I spent the day with a builder of turning centres who sells loading cells to job shops. He wants one six-axis robot arm with a double gripper for all his cells, 1,200 a year on a call-off contract. On one visit to the chuck it takes out the finished part and puts in the next blank. The first job is steel bar, 38 mm by 280 mm.

What he asks for:

- Payload 50 kg at the tool face, gripper included. Reach 2,061 mm from the vertical axis to the centre of the wrist.
- Wrist loads of 216 N m about the first two wrist axes and 147 N m about the last.
- At least 160°/s at base, shoulder and elbow, and 220°/s at the wrist.
- No dead sector: it must be able to face any direction. In narrow cells it also passes parts over its own head.
- It returns to a taught point within ±0.1 mm.
- No more than 650 kg with the gripper, lifted in by crane in one piece.
- It stands on his existing floor plate: eight M20 studs, at 192.5 by 160 mm and 160 by 192.5 mm either side of the vertical axis, and two 12 mm pins 195 mm in front of it, 115 mm to each side.
- The tool face follows ISO 9409-1-80-6-M8, because his customers own tools for it.
- The cell supplies 4 kVA, and air at 6 bar through a 3/8 in pipe thread.

The air is full of coolant mist, and chips fly. If the compressed air fails, the part must stay gripped. His own fitters do the service: they want to change a worn wrist on site, to keep the taught positions through a power cut or a service visit, and to be unable to swap the supply cables at the base.

He compares prices, but a stopped lathe costs him more than the robot does. Aim for the middle of the market.

---

**A long arm and where its weight goes**

I start with the reach. An upper link of 870 mm and a forearm of 1,025 mm, whose line lies 210 mm above the elbow, give √(1,025² + 210²) = 1,046 mm from elbow to wrist centre. With the shoulder 145 mm in front of the vertical axis, that is 145 + 870 + 1,046 = 2,061 mm. The 210 mm also makes room for motors over the elbow.

The worst static case is the arm stretched out level. The payload alone loads the shoulder with 490 N × 2.09 m = 1,024 N m. With the arm's own weight I estimate 2,780 N m there, and 960 N m at the elbow.

A 3.7 kW servo gives 23.5 N m and runs to 4,000 rpm. Through 129:1 it turns the shoulder at 178°/s at about 3,830 rpm, and gives 23.5 × 129 × 0.85 = 2,580 N m. That does not hold the arm. A larger motor would, but it would draw current merely to stand still, and the cell gives only 4 kVA. A counterweight on a 0.4 m lever would need about 400 kg to take 1,560 N m, which the mass limit rules out. So I use a gas spring of 9,500 N, pinned 170 mm below the shoulder and 600 mm up the arm. With the arm level its line passes 164 mm from the shoulder and it carries 1,560 N m. It is longest with the arm upright, so it helps on both sides. At the worst angle about 1,300 N m remains for the motor. The price is a pressurised part that must be vented before it comes off.

For the elbow I consider a parallelogram driven from the shoulder. It would take some 30 kg of motor and reducer off the elbow, but it locks when the links are in line, and passing a part overhead takes the elbow through exactly that position. So a 2.0 kW motor sits on the elbow itself. Through 134:1 it gives 1,450 N m against 960. At 178°/s it turns at 3,990 rpm, so no speed is left over.

The base axis carries no weight; it accelerates. At full stretch I estimate 500 kg m², of which the payload is 250. The same 3.7 kW motor through 128:1 peaks at 6,640 N m, but its reducer is rated at 3,100. At that torque the arm would reach 180°/s in about 0.5 s, but near full speed that takes 3,100 × 3.14 = 9.7 kW, so on 4 kVA the ramp will be longer.

All six reducers are bought cycloidal units with their own main bearings. One arcminute at the base is 0.6 mm at the wrist, so ordinary planetary gearboxes are out. The first three are rated at 3,100, 3,900 and 1,600 N m.

**Three wrist motors behind the elbow**

Motors at the wrist would be simple, but two of them, at 5.2 kg each, add about 100 N m at the elbow and sit in the coolant. I put three equal 0.9 kW motors behind the elbow instead. One turns the whole forearm. The other two drive a 30 mm tube and a 17 mm shaft inside it, and bevel gears turn the corner at the wrist.

After losses the three axes have 330, 319 and 208 N m against 216, 216 and 147 asked. Their reducers are rated at 490, 410 and 250 N m. The inner shaft sets the limit on speed: it runs at 2,460 rpm and, over about 780 mm, would whirl near 3,400.

The wrist plugs in. Both shafts end in greased splines with 2 mm of end room, so the bevel gears are shimmed on a bench and the unit is held by eight M8 screws at its neck.

**Castings, plate and gears**

The links are hollow, with closed rooms that a die cannot draw, so at 1,200 a year I choose cored sand castings. The base is cast iron; the turning head and lower arm are ductile iron. In the lower arm, with 9 mm walls, aluminium of the same shape would bend more than twice as far. Beyond the elbow weight matters more: the forearm comes to about 8 kg in A356, and would be 20 kg in iron. So elbow casing, forearm and wrist are A356.

Spur gears are hobbed from 16MnCr5 and case-hardened; the bevel gears, of the same steel, have milled teeth. The two long shafts are 42CrMo4. Most brackets and covers are cut from sheet and plate by laser, which needs no press tools. Each link sits on a pilot, and a 6 mm pin sets the first five axes to zero again after a link has been changed.

**Cables through a full turn**

A loop of cable outside the base would catch on the cell, so the first reducer is hollow, with an 88 mm bore. An acetal tube with a 78 mm bore lines it. Two bundles rise through it, one for the two large motors and one for the arm, and take the turn as twist. The arm's bundle climbs the outer face of the lower arm in rubber-lined saddles.

To face every direction the base must turn ±180°, and a fixed stop would take its own width out of that. I use a lever that swings 24° either way and lets the stop pin pass the rear before it blocks. Shoulder and elbow have pins with polyurethane rings, met 2° past the limit. The posts are soft steel and are renewed after a crash.

Air and signals run from a valve box over the elbow through a conduit to a rotary union on the last axis. Its four air ways serve two bought parallel grippers, each set 45° off the tool axis. Half a turn of the last axis puts one where the other was. Their springs are there to keep the grip when the air fails.

**Building and servicing it**

Assembly goes from the base upward: reducer, head, motor; then shoulder, lower arm and elbow; then forearm, shafts and wrist. The gas spring goes on empty and is charged once both eyes are secured. Tool, harness and the outer covers come last. Four M16 threads in the foot take the lifting frame.

A battery keeps the encoders' count. Its board has two sockets, so the new pack goes in before the old one comes out. The supply sockets at the base are of two sizes, and neither takes the other's plug.

**Against the brief**

- Payload: the holding torques cover 50 kg at full stretch, by calculation. Met.
- Reach: 2,061 mm. Met.
- Wrist loads: met, with 330, 319 and 208 N m. They limit the parts, though. I estimate that the gripper itself takes about 110 of the 216 N m at the bend axis. A part in the fingers lies up to 0.66 m from that axis, which leaves about 16 kg for one part, or 8 kg each for two. The 38 mm bar weighs 2.5 kg.
- Speeds: 180, 178 and 178°/s, then 250, 250 and 360°/s, against 160 and 220 asked. Met, but for the shoulder's heaviest lift (see 4 kVA).
- Any direction: ±180°. Met.
- Over its own head: the shoulder goes 90° back, and the elbow's travel runs through the straight position. Met.
- ±0.1 mm: to be tested. I expect about 1.6 arcminutes of play in the last axis, which is 0.11 mm at a part 240 mm off it, and the base adds 0.6 mm for each arcminute, so points should be approached from one side. The base reducer's lost motion has to be asked of its maker.
- Mass: 587 kg with tool, partly estimated, against 650. With under a tenth to spare, it isn't shown until the estimated parts are weighed.
- One lift by crane: missed as yet, and still to be tested. The foot has four eyebolt threads, but the slings must pass the arm. They also pull below the centre of gravity, so the robot could tip: a returnable frame, screwed to those threads, must hold the slings clear of the arm and above that centre, which has to be worked out for the folded arm. The frame hangs on the crane too, so it may weigh no more than 650 − 587 = 63 kg.
- Floor plate, tool face and air thread: met, with 22 and 12 mm holes where asked, six M8 on an 80 mm circle, and Rc 3/8. An 8 mm pin stands in the tool face, and has to be drawn out for a tool that brings its own.
- 4 kVA: missed in the heaviest lift. At full stretch, the worst angle and 160°/s the shoulder alone takes 1,300 × 2.79 / 0.85 = 4.3 kW. The motors add up to 12 kW, so they cannot all work at full power together. The controller must cap their draw; whether a slower lift will do has to be asked of the buyer, and the real cycle tested.
- Mist and chips: oil seals, gaskets and covers are in place. To be tested.
- Grip without air: to be tested with the heaviest part, once the maker has given the springs' force and the grip is worked out.
- Wrist change and supply sockets: met. The plugs at the motors still miss such a safeguard: encoder plugs, and power plugs on equal motors, are only marked with their axis. Crossed, they could set an axis running wild, so each must be coded to fit its own motor alone; whether the motor maker offers that has to be asked.
- Kept positions: the battery bridges a power cut; for how long has to be worked out from its capacity. After a wrist change its two axes are zeroed again with a pin and a gauge, and how closely the taught points return is to be tested.
- Price: not costed; to be done for 1,200 a year before release.
- Standstill: the life of gears, bearings and cables isn't shown, and must be worked out for his cycle.
- One visit to the chuck: half a turn swaps the grippers; their room in his lathes has to be checked.

Three weak spots remain. The hard stops bear the drives' peak torque, but not the whole arm arriving at full speed; the controller must brake first. In case it fails to, a separate safety-rated monitor of position and speed must go into the controller's cabinet. It cuts the drives early enough for the motors' brakes alone to stop the arm. The braking angles to which it is set have to be measured, and will cost speed near the ends of travel. The arm's cable bundle uses nearly all the twist it can bear, so its free length must be held to about 10 mm. The tool conduit bends tightly when the first two wrist axes are both at their ends, and I count it as a wearing part. Its radius there must be checked against its maker's limit, and its length changed if it falls short.

The model that follows does not yet have the lifting frame, the coded plugs or the monitor. All three hold up its release, and so do the braking angles, without which the monitor cannot be set.

design.py (build123d, millimetres) builds the pieces and their assembly, and ends with product, the parts list, where each made piece names the folder of its shop programs. Its other words: bodies: what moves as one, the first standing still; joins: how the copies of a body hold; joints: a tree, each at 0 in the pose drawn; stops: copies that meet at the end of a range; loops: pins that close a linkage; couples: gears, screws, belts and cables; followers: pushed along until they touch; order: each copy with the way it comes from, and how far; show: about six seconds of the product at work; stands: false if it is held, hung or bolted down; mounted: what a wall, door or bench holds; pushed: stays until it is moved on; yearly: how many are made in a year; spec: the ratings, loads, sizes and flows of such a product; drives: what moves each axis; tools: tool points with their payload; harnesses: wires and cables with their ends, holds and runs, cut to length. Part 1 of 6:

FILE: design.py
"""Six-axis handling robot, 50 kg, 2,061 mm reach, with a double gripper for tending a lathe.

Each link has its own frame on its axis: x forward, y to the robot's left, z up, as the link lies with all axes at zero.
"""

import math
from functools import cache
from typing import NamedTuple

from build123d import *


# ---------------------------------------------------------------- axes
SHOULDER_X, SHOULDER_Z = 145, 540
ARM_LENGTH = 870
ELBOW_OFFSET = 210
FOREARM_LENGTH = 1025
WRIST_LENGTH = 175
POSE = {"S": 0, "L": -51, "U": 14, "R": -6, "B": 99, "T": 37}
# U is counted against the lower arm; against the ground it covers 251 up and 215 down
TRAVEL = {"S": (-180, 180), "L": (-90, 135), "U": (-161, 80), "R": (-360, 360), "B": (-125, 125), "T": (-360, 360)}
SHOULDER = (SHOULDER_X, SHOULDER_Z)
ELBOW = (0, ARM_LENGTH)
ROLL = (0, ELBOW_OFFSET)

DRAFT = 1.5
LEAD_IN = 0.5
SEAL_LEAD = (1, 2.75)  # 20 degrees, wherever an O-ring or an oil seal goes over an edge: a side, and its length
SLIP = 0.04  # comes off a spigot or shaft that slides into its seat
TIGHT = 0.03  # goes onto a shaft that is pressed in
SNUG = 0.012  # the grip of a pressed bearing ring: k5 on a shaft, N6 in a seat; more would take up its play
SHRUNK = 0.015  # goes onto the keyed seat of a wrist gear, which is fitted warm; the grip alone carries three times the 17.5 N m peak
SHIM = 0.5  # a pack of leaves, as drawn
# Beside a pilot or a round dowel stands a diamond pin, which takes up 0.15 either way in their distance
DIAMOND_LAND, DIAMOND_WAIST, DIAMOND_PLAY, DIAMOND_GRIP = 0.2, 0.76, 0.06, 0.02  # two widths in diameters; what comes off the head, and goes onto the p6 shank
PITCH = {3: 0.5, 4: 0.7, 5: 0.8, 6: 1, 8: 1.25, 10: 1.5, 12: 1.75, 16: 2, 20: 2.5, 9.728: 0.907, 13.157: 1.337, 16.662: 1.337}
PIPE_1_8, PIPE_1_4, PIPE_3_8 = 9.728, 13.157, 16.662  # ISO 7 pipe threads
CLEARANCE = {3: 3.4, 4: 4.5, 5: 5.5, 6: 6.6, 8: 9, 10: 11, 12: 13.5, 16: 17.5, 20: 22}
CAP_HEAD = {3: (5.5, 2.5), 4: (7, 3), 5: (8.5, 4), 6: (10, 5), 8: (13, 6), 10: (16, 8), 12: (18, 10), 16: (24, 14), 20: (30, 17)}
COUNTERBORE = {4: 8, 5: 10, 6: 11, 8: 15, 10: 18, 12: 20}
CLINCH = {4: (5.4, 7.9), 5: (6.4, 8.7)}  # self-clinching nuts: shank, body
WAYS = {"+X": (1, 0, 0), "-X": (-1, 0, 0), "+Y": (0, 1, 0), "-Y": (0, -1, 0), "+Z": (0, 0, 1), "-Z": (0, 0, -1)}


# ---------------------------------------------------------------- patterns and holes
def point(side, level, spot=(0, 0)):
    """The point at a level along an axis; spot gives the other two coordinates in the order x, y, z."""
    coordinates = list(spot)
    coordinates.insert("XYZ".index(side[-1]), level)
    return Vector(*coordinates)


def facing(side, level, spot=(0, 0)):
    """The plane at that point which looks toward side."""
    return Plane(point(side, level, spot), x_dir=(0, 1, 0) if side[1] == "X" else (1, 0, 0), z_dir=WAYS[side])


def at(side, level, spot=(0, 0), turn=0):
    """The place of a round piece whose z points toward side."""
    return facing(side, level, spot).location * Rot(0, 0, turn)


def polar(radius, angle, centre=(0, 0)):
    return (centre[0] + radius * math.cos(math.radians(angle)), centre[1] + radius * math.sin(math.radians(angle)))


def swung(corners, angle, centre=(0, 0)):
    """Corners (u, v, radius), turned anticlockwise about the origin, which is then laid on centre."""
    return [(*polar(v, angle + 90, polar(u, angle, centre)), radius) for u, v, radius in corners]


def circle_of(diameter, count, start=0, centre=(0, 0)):
    return [polar(diameter / 2, start + 360 * k / count, centre) for k in range(count)]


def groups_of(diameter, middles, count, step, centre=(0, 0)):
    return [polar(diameter / 2, middle + step * (k - (count - 1) / 2), centre) for middle in middles for k in range(count)]


def grid(us, vs):
    return [(u, v) for u in us for v in vs]


def oblong(u0, u1, v0, v1, radius=0):
    return [(u0, v0, radius), (u1, v0, radius), (u1, v1, radius), (u0, v1, radius)]


class Holes(NamedTuple):
    """Like holes in the face that looks toward side. steps: (diameter, depth), from the mouth inward."""

    side: str
    level: float
    spots: list
    steps: list
    kind: str = "drilled"  # or tapped, reamed, bored
    through: bool = True
    seals: tuple = ()  # the steps that take an O-ring or an oil seal

    def corners(self):
        """(diameter, depth) along the wall; a bored seat has a lead-in, and a seal's step a long one."""
        corners, top = [], 0
        for k, (diameter, depth) in enumerate(self.steps):
            wide, long = SEAL_LEAD if k in self.seals else (LEAD_IN, LEAD_IN) if self.kind == "bored" and not top else (0, 0)
            if depth > top:
                mouth = [(diameter + 2 * wide, top)] if wide else []
                corners, top = [*corners, *mouth, (diameter, top + long), (diameter, depth)], depth
        return corners

    def seats(self):
        """Where the heads of their screws bear."""
        sunk = self.steps[0][1] if self.kind == "drilled" and len(self.steps) > 1 else 0
        return [at(self.side, self.level, spot) * Pos(0, 0, -sunk) for spot in self.spots]


def clear(side, level, spots, screw, depth, sunk=0):
    return Holes(side, level, spots, [(COUNTERBORE[screw], sunk), (CLEARANCE[screw], depth)] if sunk else [(CLEARANCE[screw], depth)])


def tapped(side, level, spots, screw, depth, through=False):
    """through: True, or the depth at which the tap drill breaks out."""
    core = round(screw - PITCH[screw] + 0.01, 1)
    drilled = depth if through is True else through or depth + 3 * PITCH[screw]
    return Holes(side, level, spots, [(screw, depth), (core, drilled)], "tapped", bool(through))


def clinched(side, level, spots, screw, thickness):
    """Holes for self-clinching nuts, which stand on that side of the sheet."""
    return Holes(side, level, spots, [(CLINCH[screw][0], thickness)])


def reamed(side, level, spots, diameter, depth, through=False, run_out=1):
    return Holes(side, level, spots, [(diameter, depth), (diameter - 0.3, depth + (0 if through else run_out))], "reamed", through)


def bored(side, level, spot, *steps, seals=()):
    return Holes(side, level, [spot], list(steps), "bored", False, seals)


# ---------------------------------------------------------------- sketches and features
def outline(corners, plane=Plane.XY):
    """A sketch through corners (u, v) or (u, v, radius)."""
    with BuildSketch(plane) as sketch:
        with BuildLine():
            Polyline(*[corner[:2] for corner in corners], close=True)
        make_face()
        for u, v, radius in (corner for corner in corners if len(corner) > 2 and corner[2]):
            fillet(sketch.vertices().sort_by_distance((u, v, 0))[0], radius)
    return sketch.sketch


def belt(circles, plane=Plane.XY):
    """A sketch wrapped anticlockwise round circles (u, v, radius); a negative radius is a hollow."""
    runs = []
    for (u0, v0, r0), (u1, v1, r1) in zip(circles, circles[1:] + circles[:1]):
        out = math.degrees(math.atan2(v1 - v0, u1 - u0) - math.acos((r0 - r1) / math.hypot(u1 - u0, v1 - v0)))
        runs.append((polar(r0, out, (u0, v0)), polar(r1, out, (u1, v1))))
    with BuildSketch(plane) as sketch:
        with BuildLine():
            for run, following in zip(runs, runs[1:] + runs[:1]):
                straight = Line(*run)
                TangentArc(run[1], following[0], tangent=straight % 1)
        make_face()
    return sketch.sketch


def revolved(profile, plane=Plane.XY):
    """A round body about the plane's normal, from corners (radius, height) or (radius, height, blend)."""
    with BuildPart() as body:
        revolve(outline(profile, Plane(plane.origin, plane.x_dir, -plane.y_dir)), Axis(plane.origin, plane.z_dir))
    return body.part


def drafted(sketch, axis, below, above, edge=(0, 0)):
    """A cast block: the sketch lies in the parting and is drawn out to both sides, with edges rounded at each end."""
    with BuildPart() as block:
        for side, amount, radius in zip(("-" + axis, "+" + axis), (below, above), edge):
            if amount:
                face = sketch.face()
                extrude(face if face.normal_at().dot(Vector(WAYS[side])) > 0 else -face, amount, taper=DRAFT)
                if radius:
                    fillet(block.faces().sort_by(Axis((0, 0, 0), WAYS[side]))[-1].edges(), radius)
    return block.part


def drills(*patterns):
    """What these holes take away."""
    cutters = []
    for holes in patterns:
        wall = [(diameter / 2, -depth) for diameter, depth in holes.corners()]
        cutter = revolved([(0, 0), *wall, (0, wall[-1][1])])
        cutters += [at(holes.side, holes.level, spot) * cutter for spot in holes.spots]
    return cutters


class Flat(NamedTuple):
    """A milled face at a level: all within the corners is cleared from there up to height."""

    side: str
    level: float
    corners: list
    height: float


def section(axis, level):
    """The plane across an axis whose u and v are the other two coordinates in the order x, y, z."""
    return {"X": Plane.YZ, "Y": Plane.XZ, "Z": Plane.XY}[axis].offset(-level if axis == "Y" else level)


def prism(flat):
    with BuildPart() as room:
        extrude(outline(flat.corners, section(flat.side[1], flat.level)), flat.height, dir=WAYS[flat.side])
    return room.part


class Round(NamedTuple):
    """A turned piece along z: corners (diameter, z) of its outside and of its bore, and grooves (diameter, from, to)."""

    outside: list
    inside: list = []
    grooves: list = []


def stepped(start, *steps, way=1):
    """Corners of steps (diameter, to z), with a lead-in at both ends; way is -1 for a bore."""
    corners = []
    for diameter, end in steps:
        corners, start = [*corners, (diameter, start), (diameter, end)], end
    (d0, z0), (d1, z1), less = corners[0], corners[-1], 2 * LEAD_IN * way
    return [(d0 - less, z0), (d0, z0 + LEAD_IN), *corners[1:-1], (d1, z1 - LEAD_IN), (d1 - less, z1)]


def hollow(start, *steps):
    return stepped(start, *steps, way=-1)


def led_in(corners, edge, way, along):
    """The corners with a seal's lead at this edge; way is 1 in a bore and -1 on a shaft, along the way that the ring slides on."""
    k, (diameter, z) = corners.index(edge), edge
    return [*corners[:k], *[(diameter + 2 * SEAL_LEAD[0] * way, z), (diameter, z + SEAL_LEAD[1] * along)][::along], *corners[k + 1 :]]


def sleeve(outer, inner, start, end, plane=Plane.XY):
    return revolved([(inner / 2, start), (outer / 2, start), (outer / 2, end), (inner / 2, end)], plane)


def turned(piece):
    bore = piece.inside or [(0, piece.outside[0][1]), (0, piece.outside[-1][1])]
    with BuildPart() as body:
        add(revolved([(diameter / 2, z) for diameter, z in piece.outside + bore[::-1]]))
        for diameter, start, end in piece.grooves:
            add(sleeve(diameter + 10, diameter, start, end), mode=Mode.SUBTRACT)
    return body.part


def block(x0, x1, y0, y1, z0, z1, radius=0):
    return prism(Flat("+Z", z0, oblong(x0, x1, y0, y1, radius), z1 - z0))


def hexagon(flats, start, end):
    return prism(Flat("+Z", start, circle_of(flats / math.cos(math.pi / 6), 6), end - start))


def folded(path, thickness, plane):
    """The section of a bent strip whose metal lies left of the path; the inside radius is one thickness."""
    near, far = [], []
    for k, corner in enumerate(path):
        here = Vector(corner)
        ways = [(Vector(b) - Vector(a)).normalized() for a, b in zip(path[max(k - 1, 0) : k + 1], path[max(k, 1) : k + 2])]
        mitre = (ways[0] + ways[-1]).rotate(Axis.Z, 90) * (thickness / (1 + ways[0].dot(ways[-1])))
        turn = ways[0].cross(ways[-1]).Z
        near.append((here.X, here.Y, thickness * (0 if abs(turn) < 0.01 else 2 if turn > 0 else 1)))
        far.append((here.X + mitre.X, here.Y + mitre.Y, thickness * (0 if abs(turn) < 0.01 else 1 if turn > 0 else 2)))
    return outline(near + far[::-1], plane)


# ---------------------------------------------------------------- teeth and keys
# After hardening a gear shop hones the spur flanks and laps the bevels in pairs
BACKLASH = 0.04  # off each tooth, in modules; a motor's pinion may then stand 0.14 (elbow) to 0.22 too near its wheel
BEVEL_BACKLASH = 0.015  # these gears are set by shims
BEVEL_ROOT = 1.45  # in modules
KEY_RELIEF = 4  # width of the groove in which a blind keyway ends


class Teeth(NamedTuple):
    module: float
    count: int
    start: float
    end: float
    backlash: float = BACKLASH
    pressure_angle: float = 20

    @property
    def tip(self):
        return self.module * (self.count + 2)


class Spline(NamedTuple):
    """A greased involute spline that slides on its flanks; the shaft is cut by a gear hob of 25 degrees, not one of 30"""

    count: int
    module: float = 0.6
    pressure_angle: float = 25
    lead: float = 1.2
    run_out: float = 10

    @property
    def tip(self):
        return self.module * (self.count + 2)

    @property
    def bore(self):
        return self.module * (self.count - 2)

    def teeth(self, start, end):
        return Teeth(self.module, self.count, start, end, BACKLASH, self.pressure_angle)

    def nose(self, start, end):
        """Corners of the blank, from the neck's start to the shaft's end."""
        return [(self.tip, start - self.run_out), (self.tip, end - self.lead), (self.tip - 2 * self.lead, end)]

    def neck(self, start):
        return (self.module * (self.count - 2.75), start - self.run_out, start)

    def flank(self, points=3):
        """One flank of the hub's way that lies along +x."""
        radii = [self.bore / 2 + self.module * (2.3 * k / (points - 1) - 0.1) for k in range(points)]
        return [polar(radius, -math.degrees(half_tooth(self.module, self.count, radius, 0, self.pressure_angle))) for radius in radii]


class Key(NamedTuple):
    """A DIN 6885 key on the +x side of a shaft along z; hollow shafts take the low form of part 3."""

    shaft: float
    width: float
    length: float
    middle: float
    low: bool = False

    @property
    def height(self):
        return ({8: 5, 14: 6} if self.low else {8: 7, 10: 8}).get(self.width, self.width)

    @property
    def floor(self):
        return self.shaft / 2 - ({8: 3.1, 14: 4} if self.low else {4: 2.5, 5: 3, 6: 3.5, 8: 4, 10: 5})[self.width]

    @property
    def roof(self):
        return self.floor + self.height + 0.3

    @property
    def plane(self):
        return Plane((self.floor, 0, self.middle), x_dir=(0, 0, 1), z_dir=(1, 0, 0))


def half_tooth(module, count, radius, backlash, pressure_angle=20):
    """Half the angle that an involute tooth takes up at a radius."""
    at_pitch = math.radians(pressure_angle)
    pressure = math.acos(min(1, module * count / 2 * math.cos(at_pitch) / radius))
    return (math.pi / 2 - backlash) / count + math.tan(at_pitch) - at_pitch - math.tan(pressure) + pressure


def between_flanks(flank, start, end):
    """The room between a flank, which ends in an arc through three points, and its mirror image."""
    with BuildPart() as room:
        with BuildSketch(Plane.XY.offset(start - 0.2)):
            with BuildLine() as line:
                if len(flank) > 3:
                    Line(*flank[:2])
                ThreePointArc(*flank[-3:])
                mirror(line.edges(), Plane.XZ)
                for u, v in (flank[0], flank[-1]):
                    Line((u, v), (u, -v))
            make_face()
        extrude(amount=end - start + 0.4)
    return room.part


def tooth_gaps(teeth):
    """What a hob takes from the blank; a tooth points along +x."""
    module, count = teeth.module, teeth.count
    tip, root = teeth.tip / 2 + 0.15 * module, module * (count / 2 - 1.25)
    foot = max(root, module * count / 2 * math.cos(math.radians(teeth.pressure_angle)))
    flank = [polar(radius, -math.degrees(math.pi / count - half_tooth(module, count, radius, teeth.backlash, teeth.pressure_angle))) for radius in sorted({root, foot, (foot + tip) / 2, tip})]
    gap = between_flanks(flank, teeth.start, teeth.end)
    return [Rot(0, 0, (k + 0.5) * 360 / count) * gap for k in range(count)]


def spline_ways(spline, start, end):
    """What a broach takes from the hub."""
    way = between_flanks(spline.flank(), start, end)
    return [Rot(0, 0, k * 360 / spline.count) * way for k in range(spline.count)]


def meshing(driver, wheel, direction, turned_by=0):
    """The turn at which a wheel meshes with a driver, seen from which it lies in that direction."""
    return direction + 180 - (180 - driver.count * (direction - turned_by)) / wheel.count


class Bevel(NamedTuple):
    """A straight mitre gear: its apex is the origin, and its body lies toward +z."""

    module: float
    count: int
    face: float

    @property
    def cone(self):
        return self.module * self.count / math.sqrt(2)

    @property
    def toe(self):
        return 1 - self.face / self.cone

    def corner(self, height, scale=1):
        """(diameter, z) on the back cone, so many modules above the pitch cone."""
        return (math.sqrt(2) * (self.cone + height * self.module) * scale, (self.cone - height * self.module) / math.sqrt(2) * scale)

    def blank(self):
        return [self.corner(-BEVEL_ROOT - 0.2, self.toe), self.corner(1, self.toe), self.corner(1), self.corner(-BEVEL_ROOT - 0.5)]

    def half_gap(self, height):
        """Square to the gap's middle line, so that the flank is met further out than this height."""
        level, count, half = self.cone + height * self.module, self.count * math.sqrt(2), 0
        for _ in range(3):
            half = level * math.tan(math.pi / count - half_tooth(self.module, count, math.hypot(level, half), BEVEL_BACKLASH))
        return half

    def flank(self):
        """(height in modules, half the gap) on the back cone."""
        return [(-BEVEL_ROOT, self.half_gap(-1) * 0.6), *[(height, self.half_gap(height)) for height in (-1.15, -0.7, -0.3, 0.1, 0.55, 1.1)]]


def bevel_gaps(bevel):
    """The gaps between the teeth, which run to the apex; a tooth points along +x."""
    rim = [(*bevel.corner(height), way * half) for way in (1, -1) for height, half in bevel.flank()[::way]]
    ends = [Face(Wire.make_polygon([Vector(diameter / 2, y, z) * scale for diameter, z, y in rim])) for scale in (bevel.toe - 0.04, 1.04)]
    with BuildPart() as gap:
        loft(ends, ruled=True)
    return [Rot(0, 0, (k + 0.5) * 360 / bevel.count) * gap.part for k in range(bevel.count)]


def key_seat(key):
    with BuildPart() as seat:
        with BuildSketch(key.plane):
            SlotOverall(key.length, key.width)
        extrude(amount=key.height)
    return seat.part


def keyway(key, start, end):
    return block(0, key.roof, -key.width / 2, key.width / 2, start, end)


# ---------------------------------------------------------------- outer sizes of the links
FOOT, FOOT_T, BASE_TOP = 455, 30, 190  # the base
BOX_BACK, BOX_HALF, BOX_TOP = -378, 132, 184  # its connector box
STOP_PIVOT, STOP_Z, STOP_T, STOP_SWING = (-321, 0), 240, 20, 24  # the swinging stop that lets axis 1 pass 180 degrees
STOP_HUB, STOP_TIP, STOP_LENGTH = 33, 8, 135  # its lever: radii of both ends, and their distance
STOP_BOSS = [(-36, -42, 10), (81, -100, 10), (81, 100, 10), (-36, 42, 10)]  # about the pivot
STOP_BOSS_HOLLOW = [(18, -42, 10), (66, -62, 10), (66, 62, 10), (18, 42, 10)]  # cored from the box
BOX_FACE = Flat("-X", BOX_BACK, oblong(-BOX_HALF - 2, BOX_HALF + 2, -2, BOX_TOP + 2), 10)

TABLE_Z, TABLE_RIM, TABLE_TOP, TABLE_RADIUS = 262, 302, 316, 215  # table of the turning head
HEAD_RADIUS, HEAD_RIGHT, HEAD_LEFT = 180, -88, 16
S_MOTOR, S_PAD, L_PAD, U_PAD = (-150, 0), 344, 20, 60  # the seats of the motor plates
LOWER_PIVOT, UPPER_PIVOT, PIVOT_Y = (SHOULDER_X, SHOULDER_Z - 170), (10, 600), -246  # the balancer's pins on head and arm
HORN, HORN_ROOT, HORN_END = (57, 164, 266, 328), -80, -226  # it carries the balancer's bracket and the stop of axis 2
CROWN = SHOULDER_Z + HEAD_RADIUS + 36

# Hard stops of axes 1 to 3: a soft steel pin with a buffer ring, met about two degrees past the limit before which the controller brakes.
# Its post bears the drive's peak torque (33 to 41 kN) and folds over at 65 to 95 kN, under which no seat yields; it is then drawn out and renewed.
OVERRUN, BUFFER = 2, (56, 25, 20)  # degrees; the ring's outside, bore and height
STOP_SHANK, STOP_DEPTH, ELBOW_STOP_DEPTH = 36, 46, 84  # the seats in iron and in aluminium
STOP_GROOVE = (32, 31)  # diameter and depth at which a set screw holds a pin in iron
S_DOG, S_DOG_LOBE = (206, 0), (170, 240, 32)  # the table's lobe round it: from, to and half its width
L_POST, L_POST_Z, U_POST = (115, -172), 323, (152, 33)  # U: radius and angle on the casing
L_FRONT, L_REAR = (L_POST[0] - SHOULDER_X + way * BUFFER[0] / 2 for way in (1, -1))
L_DOGS = [  # on the arm's lower hub, drawn as they meet the ring
    swung([(L_FRONT, -170, 3), (L_FRONT, -212, 3), (L_FRONT + 24, -212, 6), (L_FRONT + 40, -170, 3)], TRAVEL["L"][1] + OVERRUN),
    swung([(L_REAR, -145, 3), (L_REAR - 44, -115, 3), (L_REAR - 22, -205, 6), (L_REAR, -212, 3)], TRAVEL["L"][0] - OVERRUN),
]
U_FLANK = 46
U_TOUCH = polar(BUFFER[0] / 2, 90 + U_FLANK, (U_POST[0], 0))
U_DOG = [(*polar(-32, U_FLANK, U_TOUCH), 3), (*polar(5, U_FLANK, U_TOUCH), 3), (127, 45, 6), (90, 55, 3)]  # low enough to pass under the wrist motors
U_DOGS = [swung([(u, way * v, r) for u, v, r in U_DOG], U_POST[1] - limit + way * OVERRUN, ELBOW) for way, limit in zip((1, -1), TRAVEL["U"])]
ZERO_PIN = 6  # with an axis at zero, a pin of this size passes from a hole in its link into one in its reducer's case

LOWER_HUB, UPPER_HUB = 184, 118
ARM_OUTER, SHANK_OUTER, SHANK_INNER, ARM_PARTING = -222, -240, -138, -180
SKIRT_Y, UPPER_HUB_Y = -92, -66
POSTS = [(-78, 560), (78, 560), (0, 680)]
CORE_HOLE, CORE_COVER_Y = (0, 625), -145

DRUM_RADIUS, CASING_RIGHT, CASING_LEFT, U_POST_Y = 136, -62, 56, -67
CASING_BACK, GEAR_FLOOR, CASING_FRONT, NOSE_RADIUS, VALVE_PAD = 146, 206, 245, 104, 352
GEAR_BOX = [(0, 131, 200), (134, 135, 16), (134, 246, 24), (56, 346, 20), (0, 348, 200), (-56, 346, 20), (-134, 246, 24), (-134, 135, 16)]

FOREARM_START, FOREARM_END, FOREARM_FLANGE, BELL_RIB = 293, 835, 18.5, 77.5
NECK_RADIUS, NECK_FLANGE, B_SEAT = 43, 15, -44
CASE_INNER, CASE_OUTER, T_SEAT, BARREL = 47, 86, 146, 70
SEAL_HOUSING, SEAL_RECESS = (90, 38.5), (93, 37)  # diameter and level: the gear case's collar runs in a recess of the wrist base
GEAR_CASE = [(-62, -28, 12), (-32, -58, 12), (100, -58, 20), (144, -38, 10), (145, 0, 200), (144, 38, 10), (100, 58, 20), (-32, 58, 12), (-62, 28, 12), (-63, 0, 200)]
SECOND_SHAFT = (102, 0)
FOOT_Y, SIDE_FLANGE_Y, WRIST_DRUM = -72, -106, 88
SIDE_PLAN = [(0, 0, WRIST_DRUM), (96, -78, -30), (128, -34, 12), (128, 34, 12), (96, 78, -30)]
FOOT_FACE = Flat("-Y", FOOT_Y, oblong(86, 140, -44, 44), 6)


# ---------------------------------------------------------------- bought drives, to catalogue sizes
class Servo(NamedTuple):
    """An AC servo motor with brake and absolute encoder: its flange lies on z = 0 and its shaft points to +z."""

    square: float
    flange: float
    length: float
    pilot: tuple  # diameter, height
    circle: float
    screw: int
    shaft: float  # length
    key: Key
    end_screw: int
    sockets: tuple  # mouth, way out and diameter, for power and for the encoder

    def spots(self, centre=(0, 0)):
        return circle_of(self.circle, 4, 45, centre)


class Reducer(NamedTuple):
    """A cycloidal reducer with its own main bearings: the case's flange seats on z = 0 and the carrier's face looks to +z."""

    flange: tuple  # diameter, thickness
    circle: tuple  # diameter, count, screw, first angle
    pilot: tuple  # diameter, depth
    body: tuple  # diameter, height
    carrier: tuple  # diameter, height
    bore: float

    def spots(self, centre=(0, 0)):
        return circle_of(self.circle[0], self.circle[1], self.circle[3], centre)

    def holes(self):
        return clear("+Z", self.flange[1], self.spots(), self.circle[2], self.flange[1])


MAIN_SERVO = Servo(180, 18, 212, (114.3, 3), 200, 12, 55, Key(35, 10, 32, 31), 8, (((112, 0, -135), (1, 0, 0), 40), ((80, 0, -192), (1, 0, 0), 14)))
ELBOW_SERVO = Servo(130, 12, 215, (110, 5), 145, 8, 45, Key(24, 8, 25, 27), 6, (((84, 0, -145), (1, 0, 0), 26), ((62, 0, -197), (1, 0, 0), 14)))
WRIST_SERVO = Servo(100, 10, 145, (80, 4), 115, 6, 28, Key(19, 6, 14, 16), 6, (((38, 0, -135), (0, 0, -1), 20), ((0, 0, -155), (0, 0, -1), 14)))
S_REDUCER = Reducer((372, 28), (348, 16, 12, 11.25), (324, 24), (324, 48), (312, 75), 88)
L_REDUCER = Reducer((342, 30), (322, 16, 12, 11.25), (300, 36), (300, 64), (298, 88), 44)
U_REDUCER = Reducer((244, 20), (226, 16, 10, 11.25), (204, 24), (204, 48), (198, 66), 30)
R_REDUCER = Reducer((200, 20), (186, 16, 6, 11.25), (170, 29), (170, 27), (150, 30), 46)
B_REDUCER = Reducer((150, 14), (136, 12, 6, 15), (100, 5), (122, 42), (104, 48), 26)
T_REDUCER = Reducer((140, 10), (128, 12, 5, 15), (116, 16), (114, 14), (100, 17), 18)

# gearing
S_PINION, S_CENTRE_GEAR = Teeth(2, 22, 79, 95), Teeth(2, 128, 85, 99)
L_PINION, L_CRANK_GEAR = Teeth(1.5, 20, 81, 97), Teeth(1.5, 64, -52, -38)
U_PINION, U_CRANK_GEAR = Teeth(1, 21, 72, 86, 1.5 * BACKLASH), Teeth(1, 70, -35, -25)
CRANK_ANGLES = (90, 210, 330)
CYCLOID = {"S": 22, "L": 40, "U": 40, "R": 59, "B": 59, "T": 41}  # the ratio inside each reducer
GEAR_COVER_T, WHEEL_WIDTH = 16, 12
WRIST_MOTOR_X = CASING_BACK - GEAR_COVER_T
WHEEL = Teeth(1.5, 60, 0, WHEEL_WIDTH)
WHEEL_X = {"T": 149, "B": 169, "R": 190}
WRIST_PINION = {axis: Teeth(1.5, 48, x - WRIST_MOTOR_X, x - WRIST_MOTOR_X + WHEEL_WIDTH + 1) for axis, x in WHEEL_X.items()}
WRIST_MOTOR_ANGLE = {"R": 90, "B": 195, "T": 345}
WRIST_MOTOR = {axis: polar(WHEEL.module * (WHEEL.count + WRIST_PINION[axis].count) / 2, angle, ROLL) for axis, angle in WRIST_MOTOR_ANGLE.items()}
BEND_BEVEL, TWIST_BEVEL = Bevel(2.5, 22, 9), Bevel(2, 17, 7)
CROSS_GEAR = Teeth(1.5, 34, 66, 76, 0.025)  # less backlash: all three centres are bored in one set-up
IDLER = (SECOND_SHAFT[0] / 2, 0)

# ---------------------------------------------------------------- base
ANCHORS = Holes("-Z", 0, grid((-192.5, 192.5), (-160, 160)) + grid((-160, 160), (-192.5, 192.5)), [(22, FOOT_T)])
LOCATING_HOLES = reamed("-Z", 0, [(195, 115), (195, -115)], 12, FOOT_T, True)
BASE_EYES = tapped("+Z", FOOT_T, grid((-120, 120), (-205, 205)), 16, FOOT_T, True)  # four eyebolts DIN 580 M16 lift the folded robot
BASE_SEAT = bored("+Z", BASE_TOP, (0, 0), (S_REDUCER.pilot[0], S_REDUCER.pilot[1] + 2))
BASE_THREADS = tapped("+Z", BASE_TOP, S_REDUCER.spots(), 12, 30)
BASE_LEDGE, BASE_COVER_T = 7, 2
BASE_COVER_THREADS = tapped("-Z", BASE_LEDGE, circle_of(265, 4, 45), 4, 8)
BOX_WALL, BOX_MIDDLE = 14, BOX_TOP / 2
BOX_OPENING = Flat("+X", BOX_BACK, oblong(-102, 102, BOX_MIDDLE - 69, BOX_MIDDLE + 69, 12), 30)
BOX_THREADS = tapped("-X", BOX_BACK, grid((-114, 0, 114), (BOX_MIDDLE - 78, BOX_MIDDLE + 78)) + grid((-114, 114), [BOX_MIDDLE]), 5, 9)
BOX_DRAIN = tapped("-Y", -BOX_HALF, [(-300, BOX_WALL + 4.5)], PIPE_1_8, 9, BOX_WALL + 8)
BATTERY_WINDOW, BATTERY_Y = (-290, 112), 134
BATTERY_OPENING = Flat("-Y", BATTERY_Y, oblong(BATTERY_WINDOW[0] - 56, BATTERY_WINDOW[0] + 56, BATTERY_WINDOW[1] - 40, BATTERY_WINDOW[1] + 40, 8), 40)
BATTERY_FACE = Flat("+Y", BATTERY_Y, oblong(BATTERY_WINDOW[0] - 92, BATTERY_WINDOW[0] + 92, BATTERY_WINDOW[1] - 58, BOX_TOP - 10, 11), 9)
BATTERY_THREADS = tapped("+Y", BATTERY_Y, [(BATTERY_WINDOW[0] + x, BATTERY_WINDOW[1] + z) for x, z in grid((-64, 64), (-46, 46))], 5, 10)
CHEEK = math.radians(STOP_SWING) - math.asin((STOP_HUB - STOP_TIP) / STOP_LENGTH)  # the lever lies on a cheek with its whole flank
STOP_FLAT = Flat("+Z", STOP_Z, [(STOP_PIVOT[0] + x, way * (STOP_HUB / math.cos(CHEEK) + x * math.tan(CHEEK)), 11) for way in (-1, 1) for x in (95, -50)[::way]], STOP_T + 1)
STOP_JOURNAL, STOP_SPIGOT, STOP_COLLAR_LENGTH, STOP_SUNK = 46, 8, STOP_T + 3.5, 20
STOP_SEAT = bored("+Z", STOP_Z, STOP_PIVOT, (STOP_JOURNAL, STOP_SPIGOT))
STOP_THREAD = tapped("+Z", STOP_Z - STOP_SPIGOT, [STOP_PIVOT], 20, 33)
STOP_COLLAR = Round(stepped(-STOP_SPIGOT, (STOP_JOURNAL - SLIP, STOP_T + 0.6), (54, STOP_COLLAR_LENGTH)), hollow(-STOP_SPIGOT, (21, STOP_COLLAR_LENGTH - STOP_SUNK), (32, STOP_COLLAR_LENGTH)))
STOP_PIN, ELBOW_STOP_PIN = (  # the ring is stretched over the lip
    Round(stepped(-depth, (STOP_SHANK - SLIP, 0), (BUFFER[1] + 4, BUFFER[2] + 3)), [], [(BUFFER[1], 0, BUFFER[2]), *grooves])
    for depth, grooves in ((STOP_DEPTH, [(STOP_GROOVE[0], -STOP_GROOVE[1] - 4.1, -STOP_GROOVE[1] + 4.1)]), (ELBOW_STOP_DEPTH, []))
)
ELBOW_STOP_THREAD = tapped("-Z", -ELBOW_STOP_DEPTH, [(0, 0)], 6, 20)
EARTH_LUG = (-290, -264, 84, 125, 52)  # on the box's floor: x, y and top
EARTH_THREAD = tapped("-X", EARTH_LUG[0], [(94, 40)], 6, 13)
TIE_POST_SPOTS, TIE_POST_D, TIE_POST_LENGTH, TIE_AT = [(-21, 44), (40, 142)], 16, 150, 139  # the harness is tied to the connector plate, and comes out with it
TIE_POST = Round(stepped(0, (TIE_POST_D, TIE_POST_LENGTH)), [], [(13, TIE_AT - 5, TIE_AT + 5)])
TIE_POST_THREAD = tapped("-Z", 0, [(0, 0)], 8, 18)
PLATE_T, SOCKET_PLATE_T = 3, 4
SOCKET_PLATE, BATTERY_PLATE = (250, 176, 8), (146, 110, 8)  # width, height, corner
GASKET_T, GASKET_FITTED = 2, 1.7  # both plates lie on rubber, on milled faces
INSIDE = BOX_BACK - GASKET_FITTED
OUTSIDE = INSIDE - SOCKET_PLATE_T
SOCKET_Y = {"encoder": 70, "power": 10}
SOCKET_CUT, SOCKET_SCREWS = {"encoder": (35, 82), "power": (35, 108)}, {"encoder": (32, 103), "power": (32, 130)}  # heavy-duty sizes 16B and 24B: neither takes the other's hood
SOCKET_SPOTS = {name: grid((-across / 2, across / 2), (-along / 2, along / 2)) for name, (across, along) in SOCKET_SCREWS.items()}
USER_SOCKET, AIR_INLET, GREASE_INLET, BULKHEAD_HOLE = (-62, 116), (-43, 62), (-81, 62), 17
PLATE_THREADS = tapped("-X", OUTSIDE, [(y + u, BOX_MIDDLE + v) for name, y in SOCKET_Y.items() for u, v in SOCKET_SPOTS[name]] + circle_of(40, 4, 45, USER_SOCKET), 4, SOCKET_PLATE_T, True)
BOARD, BOARD_AT, BOARD_STANDOFF = (56, 62, 1.6), (22, 0), 8  # on the battery plate
BOARD_HOLES = grid((-23.5, 23.5), (-26.5, 26.5))
BATTERY_AT, BATTERY_EARS = (-32, 0), [(0, -32), (0, 32)]
BATTERY_PLATE_THREADS = tapped("+Z", 0, [(BOARD_AT[0] + x, y) for x, y in BOARD_HOLES] + [(BATTERY_AT[0], y) for _, y in BATTERY_EARS], 3, PLATE_T, True)

# ---------------------------------------------------------------- turning head
MAIN_PLATE, ELBOW_PLATE = (25, 100, (50, 72, 12.5)), (20, 80, (42, 60, 12.5))  # motor plates: thickness, spigot, oil seal
TABLE_SPOTS = groups_of(286, [82.5], 8, 15) + groups_of(286, [262], 5, 12)
TABLE_HOLES = clear("+Z", TABLE_TOP, TABLE_SPOTS, 12, TABLE_TOP - TABLE_Z, 18)
TABLE_SEAT = BASE_TOP + S_REDUCER.carrier[1]
TABLE_DOWEL = reamed("-Z", TABLE_SEAT, [(143, 0)], 10, 15, run_out=0)
TABLE_CAVITY = bored("-Z", TABLE_Z, (0, 0), (S_REDUCER.carrier[0], TABLE_SEAT - TABLE_Z), (S_CENTRE_GEAR.tip + 4, 31), (S_REDUCER.bore + 0.3, TABLE_TOP - TABLE_Z + 16), seals=[2])
TABLE_ZERO = reamed("-Z", TABLE_Z, [(0, S_REDUCER.circle[0] / 2)], ZERO_PIN, 44, True)
S_PAD_FACE = Flat("+Z", S_PAD, oblong(S_MOTOR[0] - 100, S_MOTOR[0] + 98, -98, 98, 11), 6)
S_MOTOR_SEAT = bored("+Z", S_PAD, S_MOTOR, (MAIN_PLATE[1], 6), (58, 72))
S_MOTOR_THREADS = tapped("+Z", S_PAD, MAIN_SERVO.spots(S_MOTOR), 12, 25)
L_SEAT = bored("-Y", HEAD_RIGHT, SHOULDER, (L_REDUCER.pilot[0], L_REDUCER.pilot[1] + 1), seals=[0])
L_GEAR_ROOM = (268, 68)  # cast, round the crank gears: diameter, depth
L_THREADS = tapped("-Y", HEAD_RIGHT, L_REDUCER.spots(SHOULDER), 12, 28)
L_WALL = L_PAD - HEAD_RIGHT - L_GEAR_ROOM[1]
L_MOTOR_SEAT = bored("+Y", L_PAD, SHOULDER, (MAIN_PLATE[1], L_WALL))
L_MOTOR_THREADS = tapped("+Y", L_PAD, MAIN_SERVO.spots(SHOULDER), 12, 25)
L_GREASE = tapped("+Y", L_PAD, [polar(103, 270, SHOULDER)], PIPE_3_8, 13, L_WALL)
S_GREASE = tapped("+Z", TABLE_TOP, [(0, 100)], PIPE_3_8, 18, TABLE_TOP - TABLE_Z - TABLE_CAVITY.steps[1][1])
GUARD_TOP, GUARD_OUT, GUARD_HALF, GUARD_T = 660, 268, 105, 4
GUARD_THREADS = tapped("+Y", L_PAD, [(SHOULDER_X + x, GUARD_TOP + 18) for x in (-50, 0, 50)], 6, 12)
CROWN_EYE = tapped("+Z", CROWN, [(SHOULDER_X, -29)], 16, 29)  # an eyebolt M16 lifts the head
HORN_THREADS = tapped("-Y", HORN_END, grid((77, 110, 143), (284, 310)), 12, 24)
HORN_DOWELS = reamed("-Y", HORN_END, [(93.5, 297), (126.5, 297)], 10, 12, run_out=0)
HORN_FLAT = Flat("+Z", L_POST_Z, oblong(HORN[0] - 12, HORN[1] + 12, L_POST[1] - 31, L_POST[1] + 31, 11), 5)
L_POST_SEAT = bored("+Z", L_POST_Z, L_POST, (STOP_SHANK, L_POST_Z - TABLE_Z))._replace(through=True)  # both pins come out downward, past the reducer's flange
S_DOG_SEAT = bored("-Z", TABLE_Z, S_DOG, (STOP_SHANK, STOP_DEPTH + 1))
STOP_SET_THREADS = [tapped("+X", face, [(y, z)], 8, face - x - STOP_GROOVE[0] / 2, True) for face, (x, y), z in ((S_DOG_LOBE[1], S_DOG, TABLE_Z + STOP_GROOVE[1]), (HORN[1], L_POST, L_POST_Z - STOP_GROOVE[1]))]
PIN_SPIGOT, PIN_FLANGE, PIN_CIRCLE, PIN_END = (22, 5), (64, 12), 50, 47
BALANCER_BRACKET, BALANCER_BRACKET_T = [(75, 284, 15), (146, 284, 15), (*LOWER_PIVOT, 36), (75, 312, 15)], HORN_END - PIVOT_Y
LOWER_PIN_SEAT = reamed("-Y", PIVOT_Y, [LOWER_PIVOT], PIN_SPIGOT[0], BALANCER_BRACKET_T, True)
LOWER_PIN_THREADS = tapped("-Y", PIVOT_Y, circle_of(PIN_CIRCLE, 6, 0, LOWER_PIVOT), 6, BALANCER_BRACKET_T, True)
HORN_HOLES = clear("-Y", PIVOT_Y, HORN_THREADS.spots, 12, BALANCER_BRACKET_T), reamed("-Y", PIVOT_Y, HORN_DOWELS.spots, 10, BALANCER_BRACKET_T, True)
CLIP_FLAT = Flat("+Z", 300, oblong(-100, -28, 156, 222, 12), 12)
CLIP_THREAD = tapped("+Z", CLIP_FLAT.level, [(-48, 182)], 6, 14)
CLIP_BORE, CLIP_REACH = 25, 25
TRAY_FLAT = Flat("+Z", 298, oblong(-190, -85, -225, -128, 12), 14)  # for the harness plate
TRAY_THREADS = tapped("+Z", TRAY_FLAT.level, [(-100, -143), (-141, -142)], 8, 14)

# ---------------------------------------------------------------- lower arm
L_FACE = HEAD_RIGHT - L_REDUCER.carrier[1]
U_SEAT_Y = -30
U_FACE = U_SEAT_Y - U_REDUCER.carrier[1]
ARM_WALL, CORE_HOLE_D, HUB_POCKET = 9, 72, (226, 28, 16)
HUB_SPOTS = groups_of(276, (45, 135, 225, 315), 6, 10.5)
HUB_HOLES = clear("-Y", ARM_OUTER, HUB_SPOTS, 12, L_FACE - ARM_OUTER, 14)
HUB_SEAT = bored("+Y", SKIRT_Y, (0, 0), (L_REDUCER.flange[0] + 6, 41), (L_REDUCER.body[0] + 6, 72), (L_REDUCER.carrier[0], SKIRT_Y - L_FACE))
HUB_GREASE = tapped("-Y", ARM_OUTER, [(134, 0)], PIPE_3_8, 13, L_FACE - ARM_OUTER)
GREASE_WAY = oblong(100, 141, -11, 11, 8)  # cast, from the hub's pocket to its plug
POCKET_ANGLES, POCKET_Y = (30, 150, 270), -141
ELBOW_OUTER_SPOTS, ELBOW_INNER_SPOTS = groups_of(164, POCKET_ANGLES, 4, 17), groups_of(120, POCKET_ANGLES, 2, 22)
ELBOW_OUTER_HOLES, ELBOW_INNER_HOLES = (Holes("-Y", POCKET_Y, [(x, z + ARM_LENGTH) for x, z in spots], [(20, 2), (CLEARANCE[screw], U_FACE - POCKET_Y)]) for spots, screw in ((ELBOW_OUTER_SPOTS, 12), (ELBOW_INNER_SPOTS, 10)))
ELBOW_SEAT = bored("+Y", UPPER_HUB_Y, ELBOW, (U_REDUCER.body[0] + 4, 20), (U_REDUCER.carrier[0], UPPER_HUB_Y - U_FACE))
PAD_SEAT = bored("-Y", PIVOT_Y, UPPER_PIVOT, (PIN_SPIGOT[0], PIN_SPIGOT[1] + 1))
PAD_THREADS = tapped("-Y", PIVOT_Y, circle_of(PIN_CIRCLE, 6, 0, UPPER_PIVOT), 6, 17)
L_DOWEL, U_DOWEL, L_ZERO_Y, U_ZERO_Y = (-138, 0), polar(86, 67), -106, -72.5
ARM_DOWELS = reamed("+Y", L_FACE, [L_DOWEL], 10, 15, run_out=0), reamed("+Y", U_FACE, [(U_DOWEL[0], U_DOWEL[1] + ARM_LENGTH)], 10, 15, run_out=0)
ARM_ZEROS = reamed("+X", LOWER_HUB, [(L_ZERO_Y, 0)], ZERO_PIN, 12, True), reamed("-X", -UPPER_HUB, [(U_ZERO_Y, ARM_LENGTH)], ZERO_PIN, 16, True)
ELBOW_GREASE = tapped("+Z", ARM_LENGTH + UPPER_HUB, [(0, ARM_PARTING)], PIPE_3_8, 13, 32)  # the outlet of axis 3, beyond its reducer
LUG_X, LUG_Z = 114, 750
ARM_EYES = [tapped(side, WAYS[side][0] * LUG_X, [(ARM_PARTING, LUG_Z)], 12, 26, True) for side in ("-X", "+X")]  # two eyebolts M12 lift the arm
POST_THREADS = tapped("-Y", PIVOT_Y, POSTS, 8, 17)
ARM_FIXINGS = [tapped("-Y", y, [(47, z)], 6, 10.5, True) for y, z in ((-228.2, 282), (-234.5, 362))]  # for the user's cable clips
CORE_COVER_THREADS = tapped("+Y", CORE_COVER_Y, circle_of(86, 4, 45, CORE_HOLE), 4, 6.5)
RATING_PLATE, RIVET_SPOTS, RATING_FRAME = (52, 70, 0.5), grid((-21, 21), (-30, 30)), Pos(105.4, ARM_PARTING, 500) * Rot(0, -1.7, 0)
RIVET_HOLES = [Holes("+X", head.X, [(head.Y, head.Z)], [(3, 6.5)], through=False) for head in [(RATING_FRAME * Pos(0.05, *spot)).position for spot in RIVET_SPOTS]]
BALANCER_Y, BALANCER_TUBE, BALANCER_ROD = -282, (66, 440), (30, 351)  # diameter, length
BALANCER_STEP, BALANCER_VALVE = 335, 75  # from its lower eye
EYE, EYE_BEARING_AT = (68, 32), 24.5  # each eye holds a sealed spherical roller bearing, which takes up the pins' bending: C0 44 kN
EYE_GREASE = tapped("+X", EYE[0] / 2 + 2, [(0, 0)], 6, 7, 11)
BALANCER_PIN = Round(stepped(-PIN_SPIGOT[1], (PIN_SPIGOT[0] - SLIP, 0), PIN_FLANGE, (32, EYE_BEARING_AT), (25 - SLIP / 4, PIN_END)))  # ground to g6
PIN_HOLES = clear("+Z", PIN_FLANGE[1], circle_of(PIN_CIRCLE, 6), 6, PIN_FLANGE[1], 6.5)  # these screws hold the pin; the one in its end clamps the bearing's inner ring
PIN_THREAD = tapped("+Z", PIN_END, [(0, 0)], 12, 23)
POST_LENGTH, BRACKET_T = 69, 6
BRIDGE_POST = Round(stepped(0, (20, POST_LENGTH)), hollow(0, (CLEARANCE[8], POST_LENGTH)))
BRIDGE_Y, BRIDGE_T, BRIDGE_HALF, BRIDGE_SPAN = PIVOT_Y - POST_LENGTH - BRACKET_T, 3, 45, (215, 670)
BUNDLE, INSERT, SADDLE_T, SADDLE_HALF, SADDLE_WIDTH = 34, 44, 2, 32, 20  # each saddle squeezes a square rubber insert on the harness
SADDLE_HOLES = clear("+Z", SADDLE_T, [(0, -SADDLE_HALF), (0, SADDLE_HALF)], 5, SADDLE_T)
BRIDGE_SADDLES = (290, 640)
BRACKET_THREADS = tapped("-Y", BRIDGE_Y, grid((-27, 27), (556, 596)), 5, BRACKET_T, True)
BRIDGE_NUTS = clinched("+Y", BRIDGE_Y, grid((-SADDLE_HALF, SADDLE_HALF), BRIDGE_SADDLES), 5, BRIDGE_T)
HARNESS_PLATE_T, HEAD_SADDLE = 6, (-60, -346)
HARNESS_PLATE = [(-88, -131, 12), (-165, -131, 12), (-215, -200, 30), (-215, -290, 60), (-120, -390, 60), (-42, -390, 8), (-42, -302, 8), (-88, -290, 20)]
HARNESS_PLATE_THREADS = tapped("+Z", TRAY_FLAT.level + HARNESS_PLATE_T, [(HEAD_SADDLE[0], HEAD_SADDLE[1] + y) for y in (-SADDLE_HALF, SADDLE_HALF)], 5, HARNESS_PLATE_T, True)
HEAD_TIE, HEAD_TIE_ANGLE = (-145, -190), 230

# ---------------------------------------------------------------- elbow casing
U_SEAT = bored("-Y", CASING_RIGHT, (0, 0), (U_REDUCER.flange[0] + 2, U_SEAT_Y - CASING_RIGHT), (U_REDUCER.pilot[0] + SLIP, U_SEAT_Y - CASING_RIGHT + U_REDUCER.pilot[1] + 1), seals=[1])  # only milled, so with twice the play
U_POST_SEAT = bored("-Y", U_POST_Y, polar(*U_POST), (STOP_SHANK, ELBOW_STOP_DEPTH))
U_POST_POCKET = (44, 27)  # cast behind the pin, for its screw
U_POST_HOLE = clear("+Y", CASING_LEFT - U_POST_POCKET[1], U_POST_SEAT.spots, 6, CASING_LEFT - U_POST_POCKET[1] - U_POST_Y - ELBOW_STOP_DEPTH, 1)
U_GEAR_ROOM = (186, 84)
U_WALL = U_PAD - CASING_RIGHT - U_GEAR_ROOM[1]
U_THREADS = tapped("-Y", U_SEAT_Y, U_REDUCER.spots(), 10, 23)
U_MOTOR_SEAT = bored("+Y", U_PAD, (0, 0), (ELBOW_PLATE[1], U_WALL))
U_MOTOR_THREADS = tapped("+Y", U_PAD, ELBOW_SERVO.spots(), 8, 25)

U_GREASE = tapped("+Y", U_PAD, [(0, -75)], PIPE_1_8, 11, U_WALL)  # the inlet of axis 3
GEAR_ROOM = [(*WRIST_MOTOR[axis], 42) for axis in "TRB"]
GEAR_COVER_SPOTS = [(way * y, z) for way in (1, -1) for y, z in ((101, 143), (126, 211), (80, 280), (26, 339))]
GEAR_COVER_THREADS = tapped("-X", CASING_BACK, GEAR_COVER_SPOTS, 6, 13)
CASING_DOWELS = reamed("-X", CASING_BACK, [(-108, 250), (108, 250)], 6, 8)  # they hold the motors' pinions at their centre distance
GEAR_COVER_DOWELS = reamed("-X", WRIST_MOTOR_X, CASING_DOWELS.spots, 6, GEAR_COVER_T, True)
R_SEAT = bored("+X", CASING_FRONT, ROLL, (R_REDUCER.pilot[0], R_REDUCER.pilot[1] + 1))
R_PASSAGE = 70
R_THREADS = tapped("+X", CASING_FRONT, R_REDUCER.spots(ROLL), 6, 17)
VALVE_FACE = Flat("+Z", VALVE_PAD, oblong(CASING_BACK, CASING_FRONT, -60, 60, 11), 5)
VALVE_THREADS = tapped("+Z", VALVE_PAD, grid((172, 226), (-38, 38)), 8, 17)
GEAR_COVER_HOLES = clear("-X", WRIST_MOTOR_X, GEAR_COVER_SPOTS, 6, GEAR_COVER_T, 7)
WRIST_MOTOR_SEATS = Holes("-X", WRIST_MOTOR_X, list(WRIST_MOTOR.values()), [(WRIST_SERVO.pilot[0], GEAR_COVER_T)], "bored")
WRIST_MOTOR_THREADS = tapped("-X", WRIST_MOTOR_X, [spot for centre in WRIST_MOTOR.values() for spot in WRIST_SERVO.spots(centre)], 6, 11.5)._replace(steps=[(6, 11.5), (5, 13.2)])  # blind, to keep the grease in
TAIL_BEARING_X = WRIST_MOTOR_X + 5
TAIL_SEAT = bored("-X", WRIST_MOTOR_X, ROLL, (47, TAIL_BEARING_X + 9 - WRIST_MOTOR_X), (42, GEAR_COVER_T))._replace(through=True)  # bearing 6906 alone locates the inner shaft
TAIL_CAP, TAIL_CAP_T = oblong(-27, 27, -27, 27, 5), 7  # it clamps the outer ring
TAIL_CAP_SPIGOT = (TAIL_SEAT.steps[0][0] - SLIP, TAIL_BEARING_X - WRIST_MOTOR_X)
TAIL_CAP_ROOM = bored("+Z", TAIL_CAP_SPIGOT[1], (0, 0), (41, 9.5))
TAIL_CAP_HOLES = clear("+Z", 0, grid((-22, 22), (-22, 22)), 4, TAIL_CAP_T)
TAIL_CAP_THREADS = tapped("-X", WRIST_MOTOR_X, [(y, z + ELBOW_OFFSET) for y, z in TAIL_CAP_HOLES.spots], 4, 10.5)
R_GREASE = tapped("-X", WRIST_MOTOR_X, [(0, 166)], PIPE_3_8, GEAR_COVER_T, True)
R_GREASE_INLET = tapped("-Y", -GEAR_BOX[1][0], [(186, 189)], PIPE_1_8, 11, 14.5)

# ---------------------------------------------------------------- forearm
ROLL_FACE = CASING_FRONT + R_REDUCER.carrier[1]
FOREARM_PILOT = 102
TUBE_SEAL_END, TUBE_BEARING_X = ROLL_FACE + 9, ROLL_FACE + 14  # bearing 6906 floats, 2 off its shoulder
BELL_WALL, BELL_BEARING_X, BELL_CORE = 802, 808, 43  # bearing 6006 locates the drive tube, and carries it while the wrist is off
BELL_GROOVE = (58, BELL_BEARING_X + 13, BELL_BEARING_X + 15.15)  # DIN 472, 55
ROLL_FLANGE = Round(
    stepped(ROLL_FACE - 2, (176, FOREARM_START), (FOREARM_PILOT - SLIP, FOREARM_START + 7)),
    led_in(hollow(ROLL_FACE - 2, (R_REDUCER.carrier[0], ROLL_FACE), (37, TUBE_SEAL_END - 7), (42, TUBE_BEARING_X - 2), (47, FOREARM_START + 7)), (42, TUBE_BEARING_X - 2), 1, -1),
)
ROLL_SPOTS, FOREARM_SPOTS = circle_of(126, 18), circle_of(160, 12, 15)
NECK_SPOTS = groups_of(128, (90, 270), 4, 34.5)  # a long straight driver passes the wrist base's head on its way to each
ROLL_HOLES = clear("+Z", FOREARM_START, ROLL_SPOTS, 8, FOREARM_START - ROLL_FACE, 8.5)
ROLL_THREADS = tapped("+Z", FOREARM_START, FOREARM_SPOTS, 8, 13.5)._replace(steps=[(8, 13.5), (6.8, 15.5)])
ROLL_DOWEL = reamed("+Z", FOREARM_START, [(0, 80)], 6, 8)
ROLL_CARRIER_DOWEL = reamed("-Z", ROLL_FACE, [(0, 46)], 6, 9, run_out=0)
ROLL_ZERO = reamed("+Z", FOREARM_START, [(0, -80)], ZERO_PIN, FOREARM_START - ROLL_FACE + 2, True)
FOREARM_ZERO = reamed("-X", FOREARM_START, ROLL_ZERO.spots, ZERO_PIN, FOREARM_FLANGE, True)
FOREARM_HOLES = clear("-X", FOREARM_START, FOREARM_SPOTS, 8, FOREARM_FLANGE)
FOREARM_DOWEL = reamed("-X", FOREARM_START, ROLL_DOWEL.spots, 6, 10, run_out=0)
FOREARM_SEATS = bored("-X", FOREARM_START, (0, 0), (FOREARM_PILOT, 8)), bored("+X", FOREARM_END, (0, 0), (FOREARM_PILOT, 8), (55, FOREARM_END - BELL_BEARING_X), (49, FOREARM_END - BELL_WALL + 1))
FOREARM_THREADS = tapped("+X", FOREARM_END, NECK_SPOTS, 8, 18)
BELL_DOWEL = reamed("+X", FOREARM_END, [(64, 0)], 6, 8, run_out=0)
BELL_DRAIN = tapped("-Z", -BELL_RIB, [(760, 0)], PIPE_1_8, 11, 16)  # it shows whether a seal leaks into the dry forearm
BELL_WEEP = Holes("+X", FOREARM_END - 8, [(0, -38)], [(8, FOREARM_END - 8 - BELL_WALL)])  # it lets such a leak past the bearing

# ---------------------------------------------------------------- wrist; its frames lie at the wrist centre
NECK_BACK = FOREARM_END - FOREARM_LENGTH
NECK_SPIGOT, PINION_SHOULDER, CROSS_SHOULDER, BOSS_END = 6, 44, 34, 64
NECK_HOLES = clear("-X", NECK_BACK, NECK_SPOTS, 8, NECK_FLANGE)
NECK_DOWEL = reamed("-X", NECK_BACK, BELL_DOWEL.spots, 6, 9, run_out=0)
SLEEVE_SEAL_AT = 86  # from the apex: the shoulder of the seal round the sleeve gear
NECK_TAIL = NECK_SPIGOT - NECK_BACK
NECK_BORE = bored("-X", -NECK_TAIL, (0, 0), (75, NECK_TAIL - SLEEVE_SEAL_AT - 10), (72, NECK_TAIL - SLEEVE_SEAL_AT), (68, NECK_TAIL - PINION_SHOULDER), (61, 180), seals=[1])  # two bearings 6008
NECK_GROOVE = (71, PINION_SHOULDER + 30, PINION_SHOULDER + 32.65)  # DIN 472, 68
B_SEAT_BORE = bored("-Y", B_SEAT, (0, 0), (B_REDUCER.pilot[0], 6), (68, 68))
B_BLIND_THREADS = Holes("-Y", B_SEAT, B_REDUCER.spots()[5:7], [(6, 10.6), (5, 12.2)], "tapped", False)  # over the neck they stop short of the bearings' seat
B_THREADS = tapped("-Y", B_SEAT, [spot for spot in B_REDUCER.spots() if spot not in B_BLIND_THREADS.spots], 6, 13, 18)
B_WASHER = (12, 2)  # hardened, and captive on all twelve screws
B_GREASE = tapped("+X", 56, [(0, 0)], PIPE_1_8, 11, 24)  # the outlet of axis 5; its inlet is in the drum cover
# Two 40-degree bearings 7004 stand back to back, preloaded by the shaft's end screw; they bear 38 apart, the nearer 12.5 from the bevel's teeth
CROSS_BORE, CROSS_BEARING_END = bored("+Y", BOSS_END, (0, 0), (42 - 2 * SNUG, BOSS_END - CROSS_SHOULDER), (38, 46)), CROSS_SHOULDER + 24
CROSS_GROOVE = (44.5, CROSS_BEARING_END + SHIM, CROSS_BEARING_END + SHIM + 1.85)  # DIN 472, 42; shims take up the play under it
SWING_BEARING_Y = BOSS_END - 13  # bearing 6912
SECOND_BORE = CROSS_BORE._replace(spots=[SECOND_SHAFT])
SWING_SEAL, SWING_SEAL_Y = (68, 80, 8), 41.5
SWING_BORE = bored("+Y", BOSS_END, (0, 0), (85 - 2 * SNUG, 13), (SWING_SEAL[1], BOSS_END - SWING_SEAL_Y), (73, BOSS_END - SEAL_RECESS[1]), seals=[1])  # the idler pin's collar laps the ring
SEAL_COLLAR = Round(led_in([*stepped(SEAL_RECESS[1], (SWING_SEAL[0], SWING_BEARING_Y))[:2], (SWING_SEAL[0], SWING_BEARING_Y)], (SWING_SEAL[0], SWING_BEARING_Y), -1, -1), hollow(SEAL_RECESS[1], (60 - TIGHT, SWING_BEARING_Y)))
GEAR_POCKET = [(0, 0, 46), (*SECOND_SHAFT, 31)]
IDLER_SEAT = bored("+Y", BOSS_END, IDLER, (10, 3))
IDLER_THREAD = tapped("+Y", BOSS_END, [IDLER], 6, BOSS_END - CASE_INNER, True)
CASE_COVER_T = 6
CASE_THREADS = tapped("+Y", CASE_OUTER, [(x, way * z) for way in (1, -1) for x, z in ((-53, 22), (-24, 50), (40, 50), (98, 47), (133, 30))], 5, 12)
T_SEAT_BORE = bored("+X", T_SEAT, (0, 0), (T_REDUCER.pilot[0], T_REDUCER.pilot[1] + 1), (54, 65))
T_THREADS = tapped("+X", T_SEAT, T_REDUCER.spots(), 5, 11.5)
T_GREASE = [tapped(side, WAYS[side][2] * BARREL, [(x, 0)], PIPE_1_8, 11, 45) for side, x in (("-Z", 122), ("+Z", 116))]  # inlet and outlet of axis 6
FOOT_THREADS = tapped("-Y", FOOT_Y, grid((100, 121), (-27, 27)), 8, 18)
FOOT_DOWEL = reamed("-Y", FOOT_Y, [(110, 0)], 6, 8)
B_FACE = B_SEAT - B_REDUCER.carrier[1]
SIDE_SPOTS = circle_of(80, 8, 22.5)
SIDE_SEAT = bored("+Y", FOOT_Y, (0, 0), (B_REDUCER.body[0] + 4, 15), (B_REDUCER.carrier[0], FOOT_Y - B_FACE), (40, FOOT_Y - SIDE_FLANGE_Y))
SIDE_HOLES = clear("-Y", SIDE_FLANGE_Y, SIDE_SPOTS, 8, B_FACE - SIDE_FLANGE_Y)
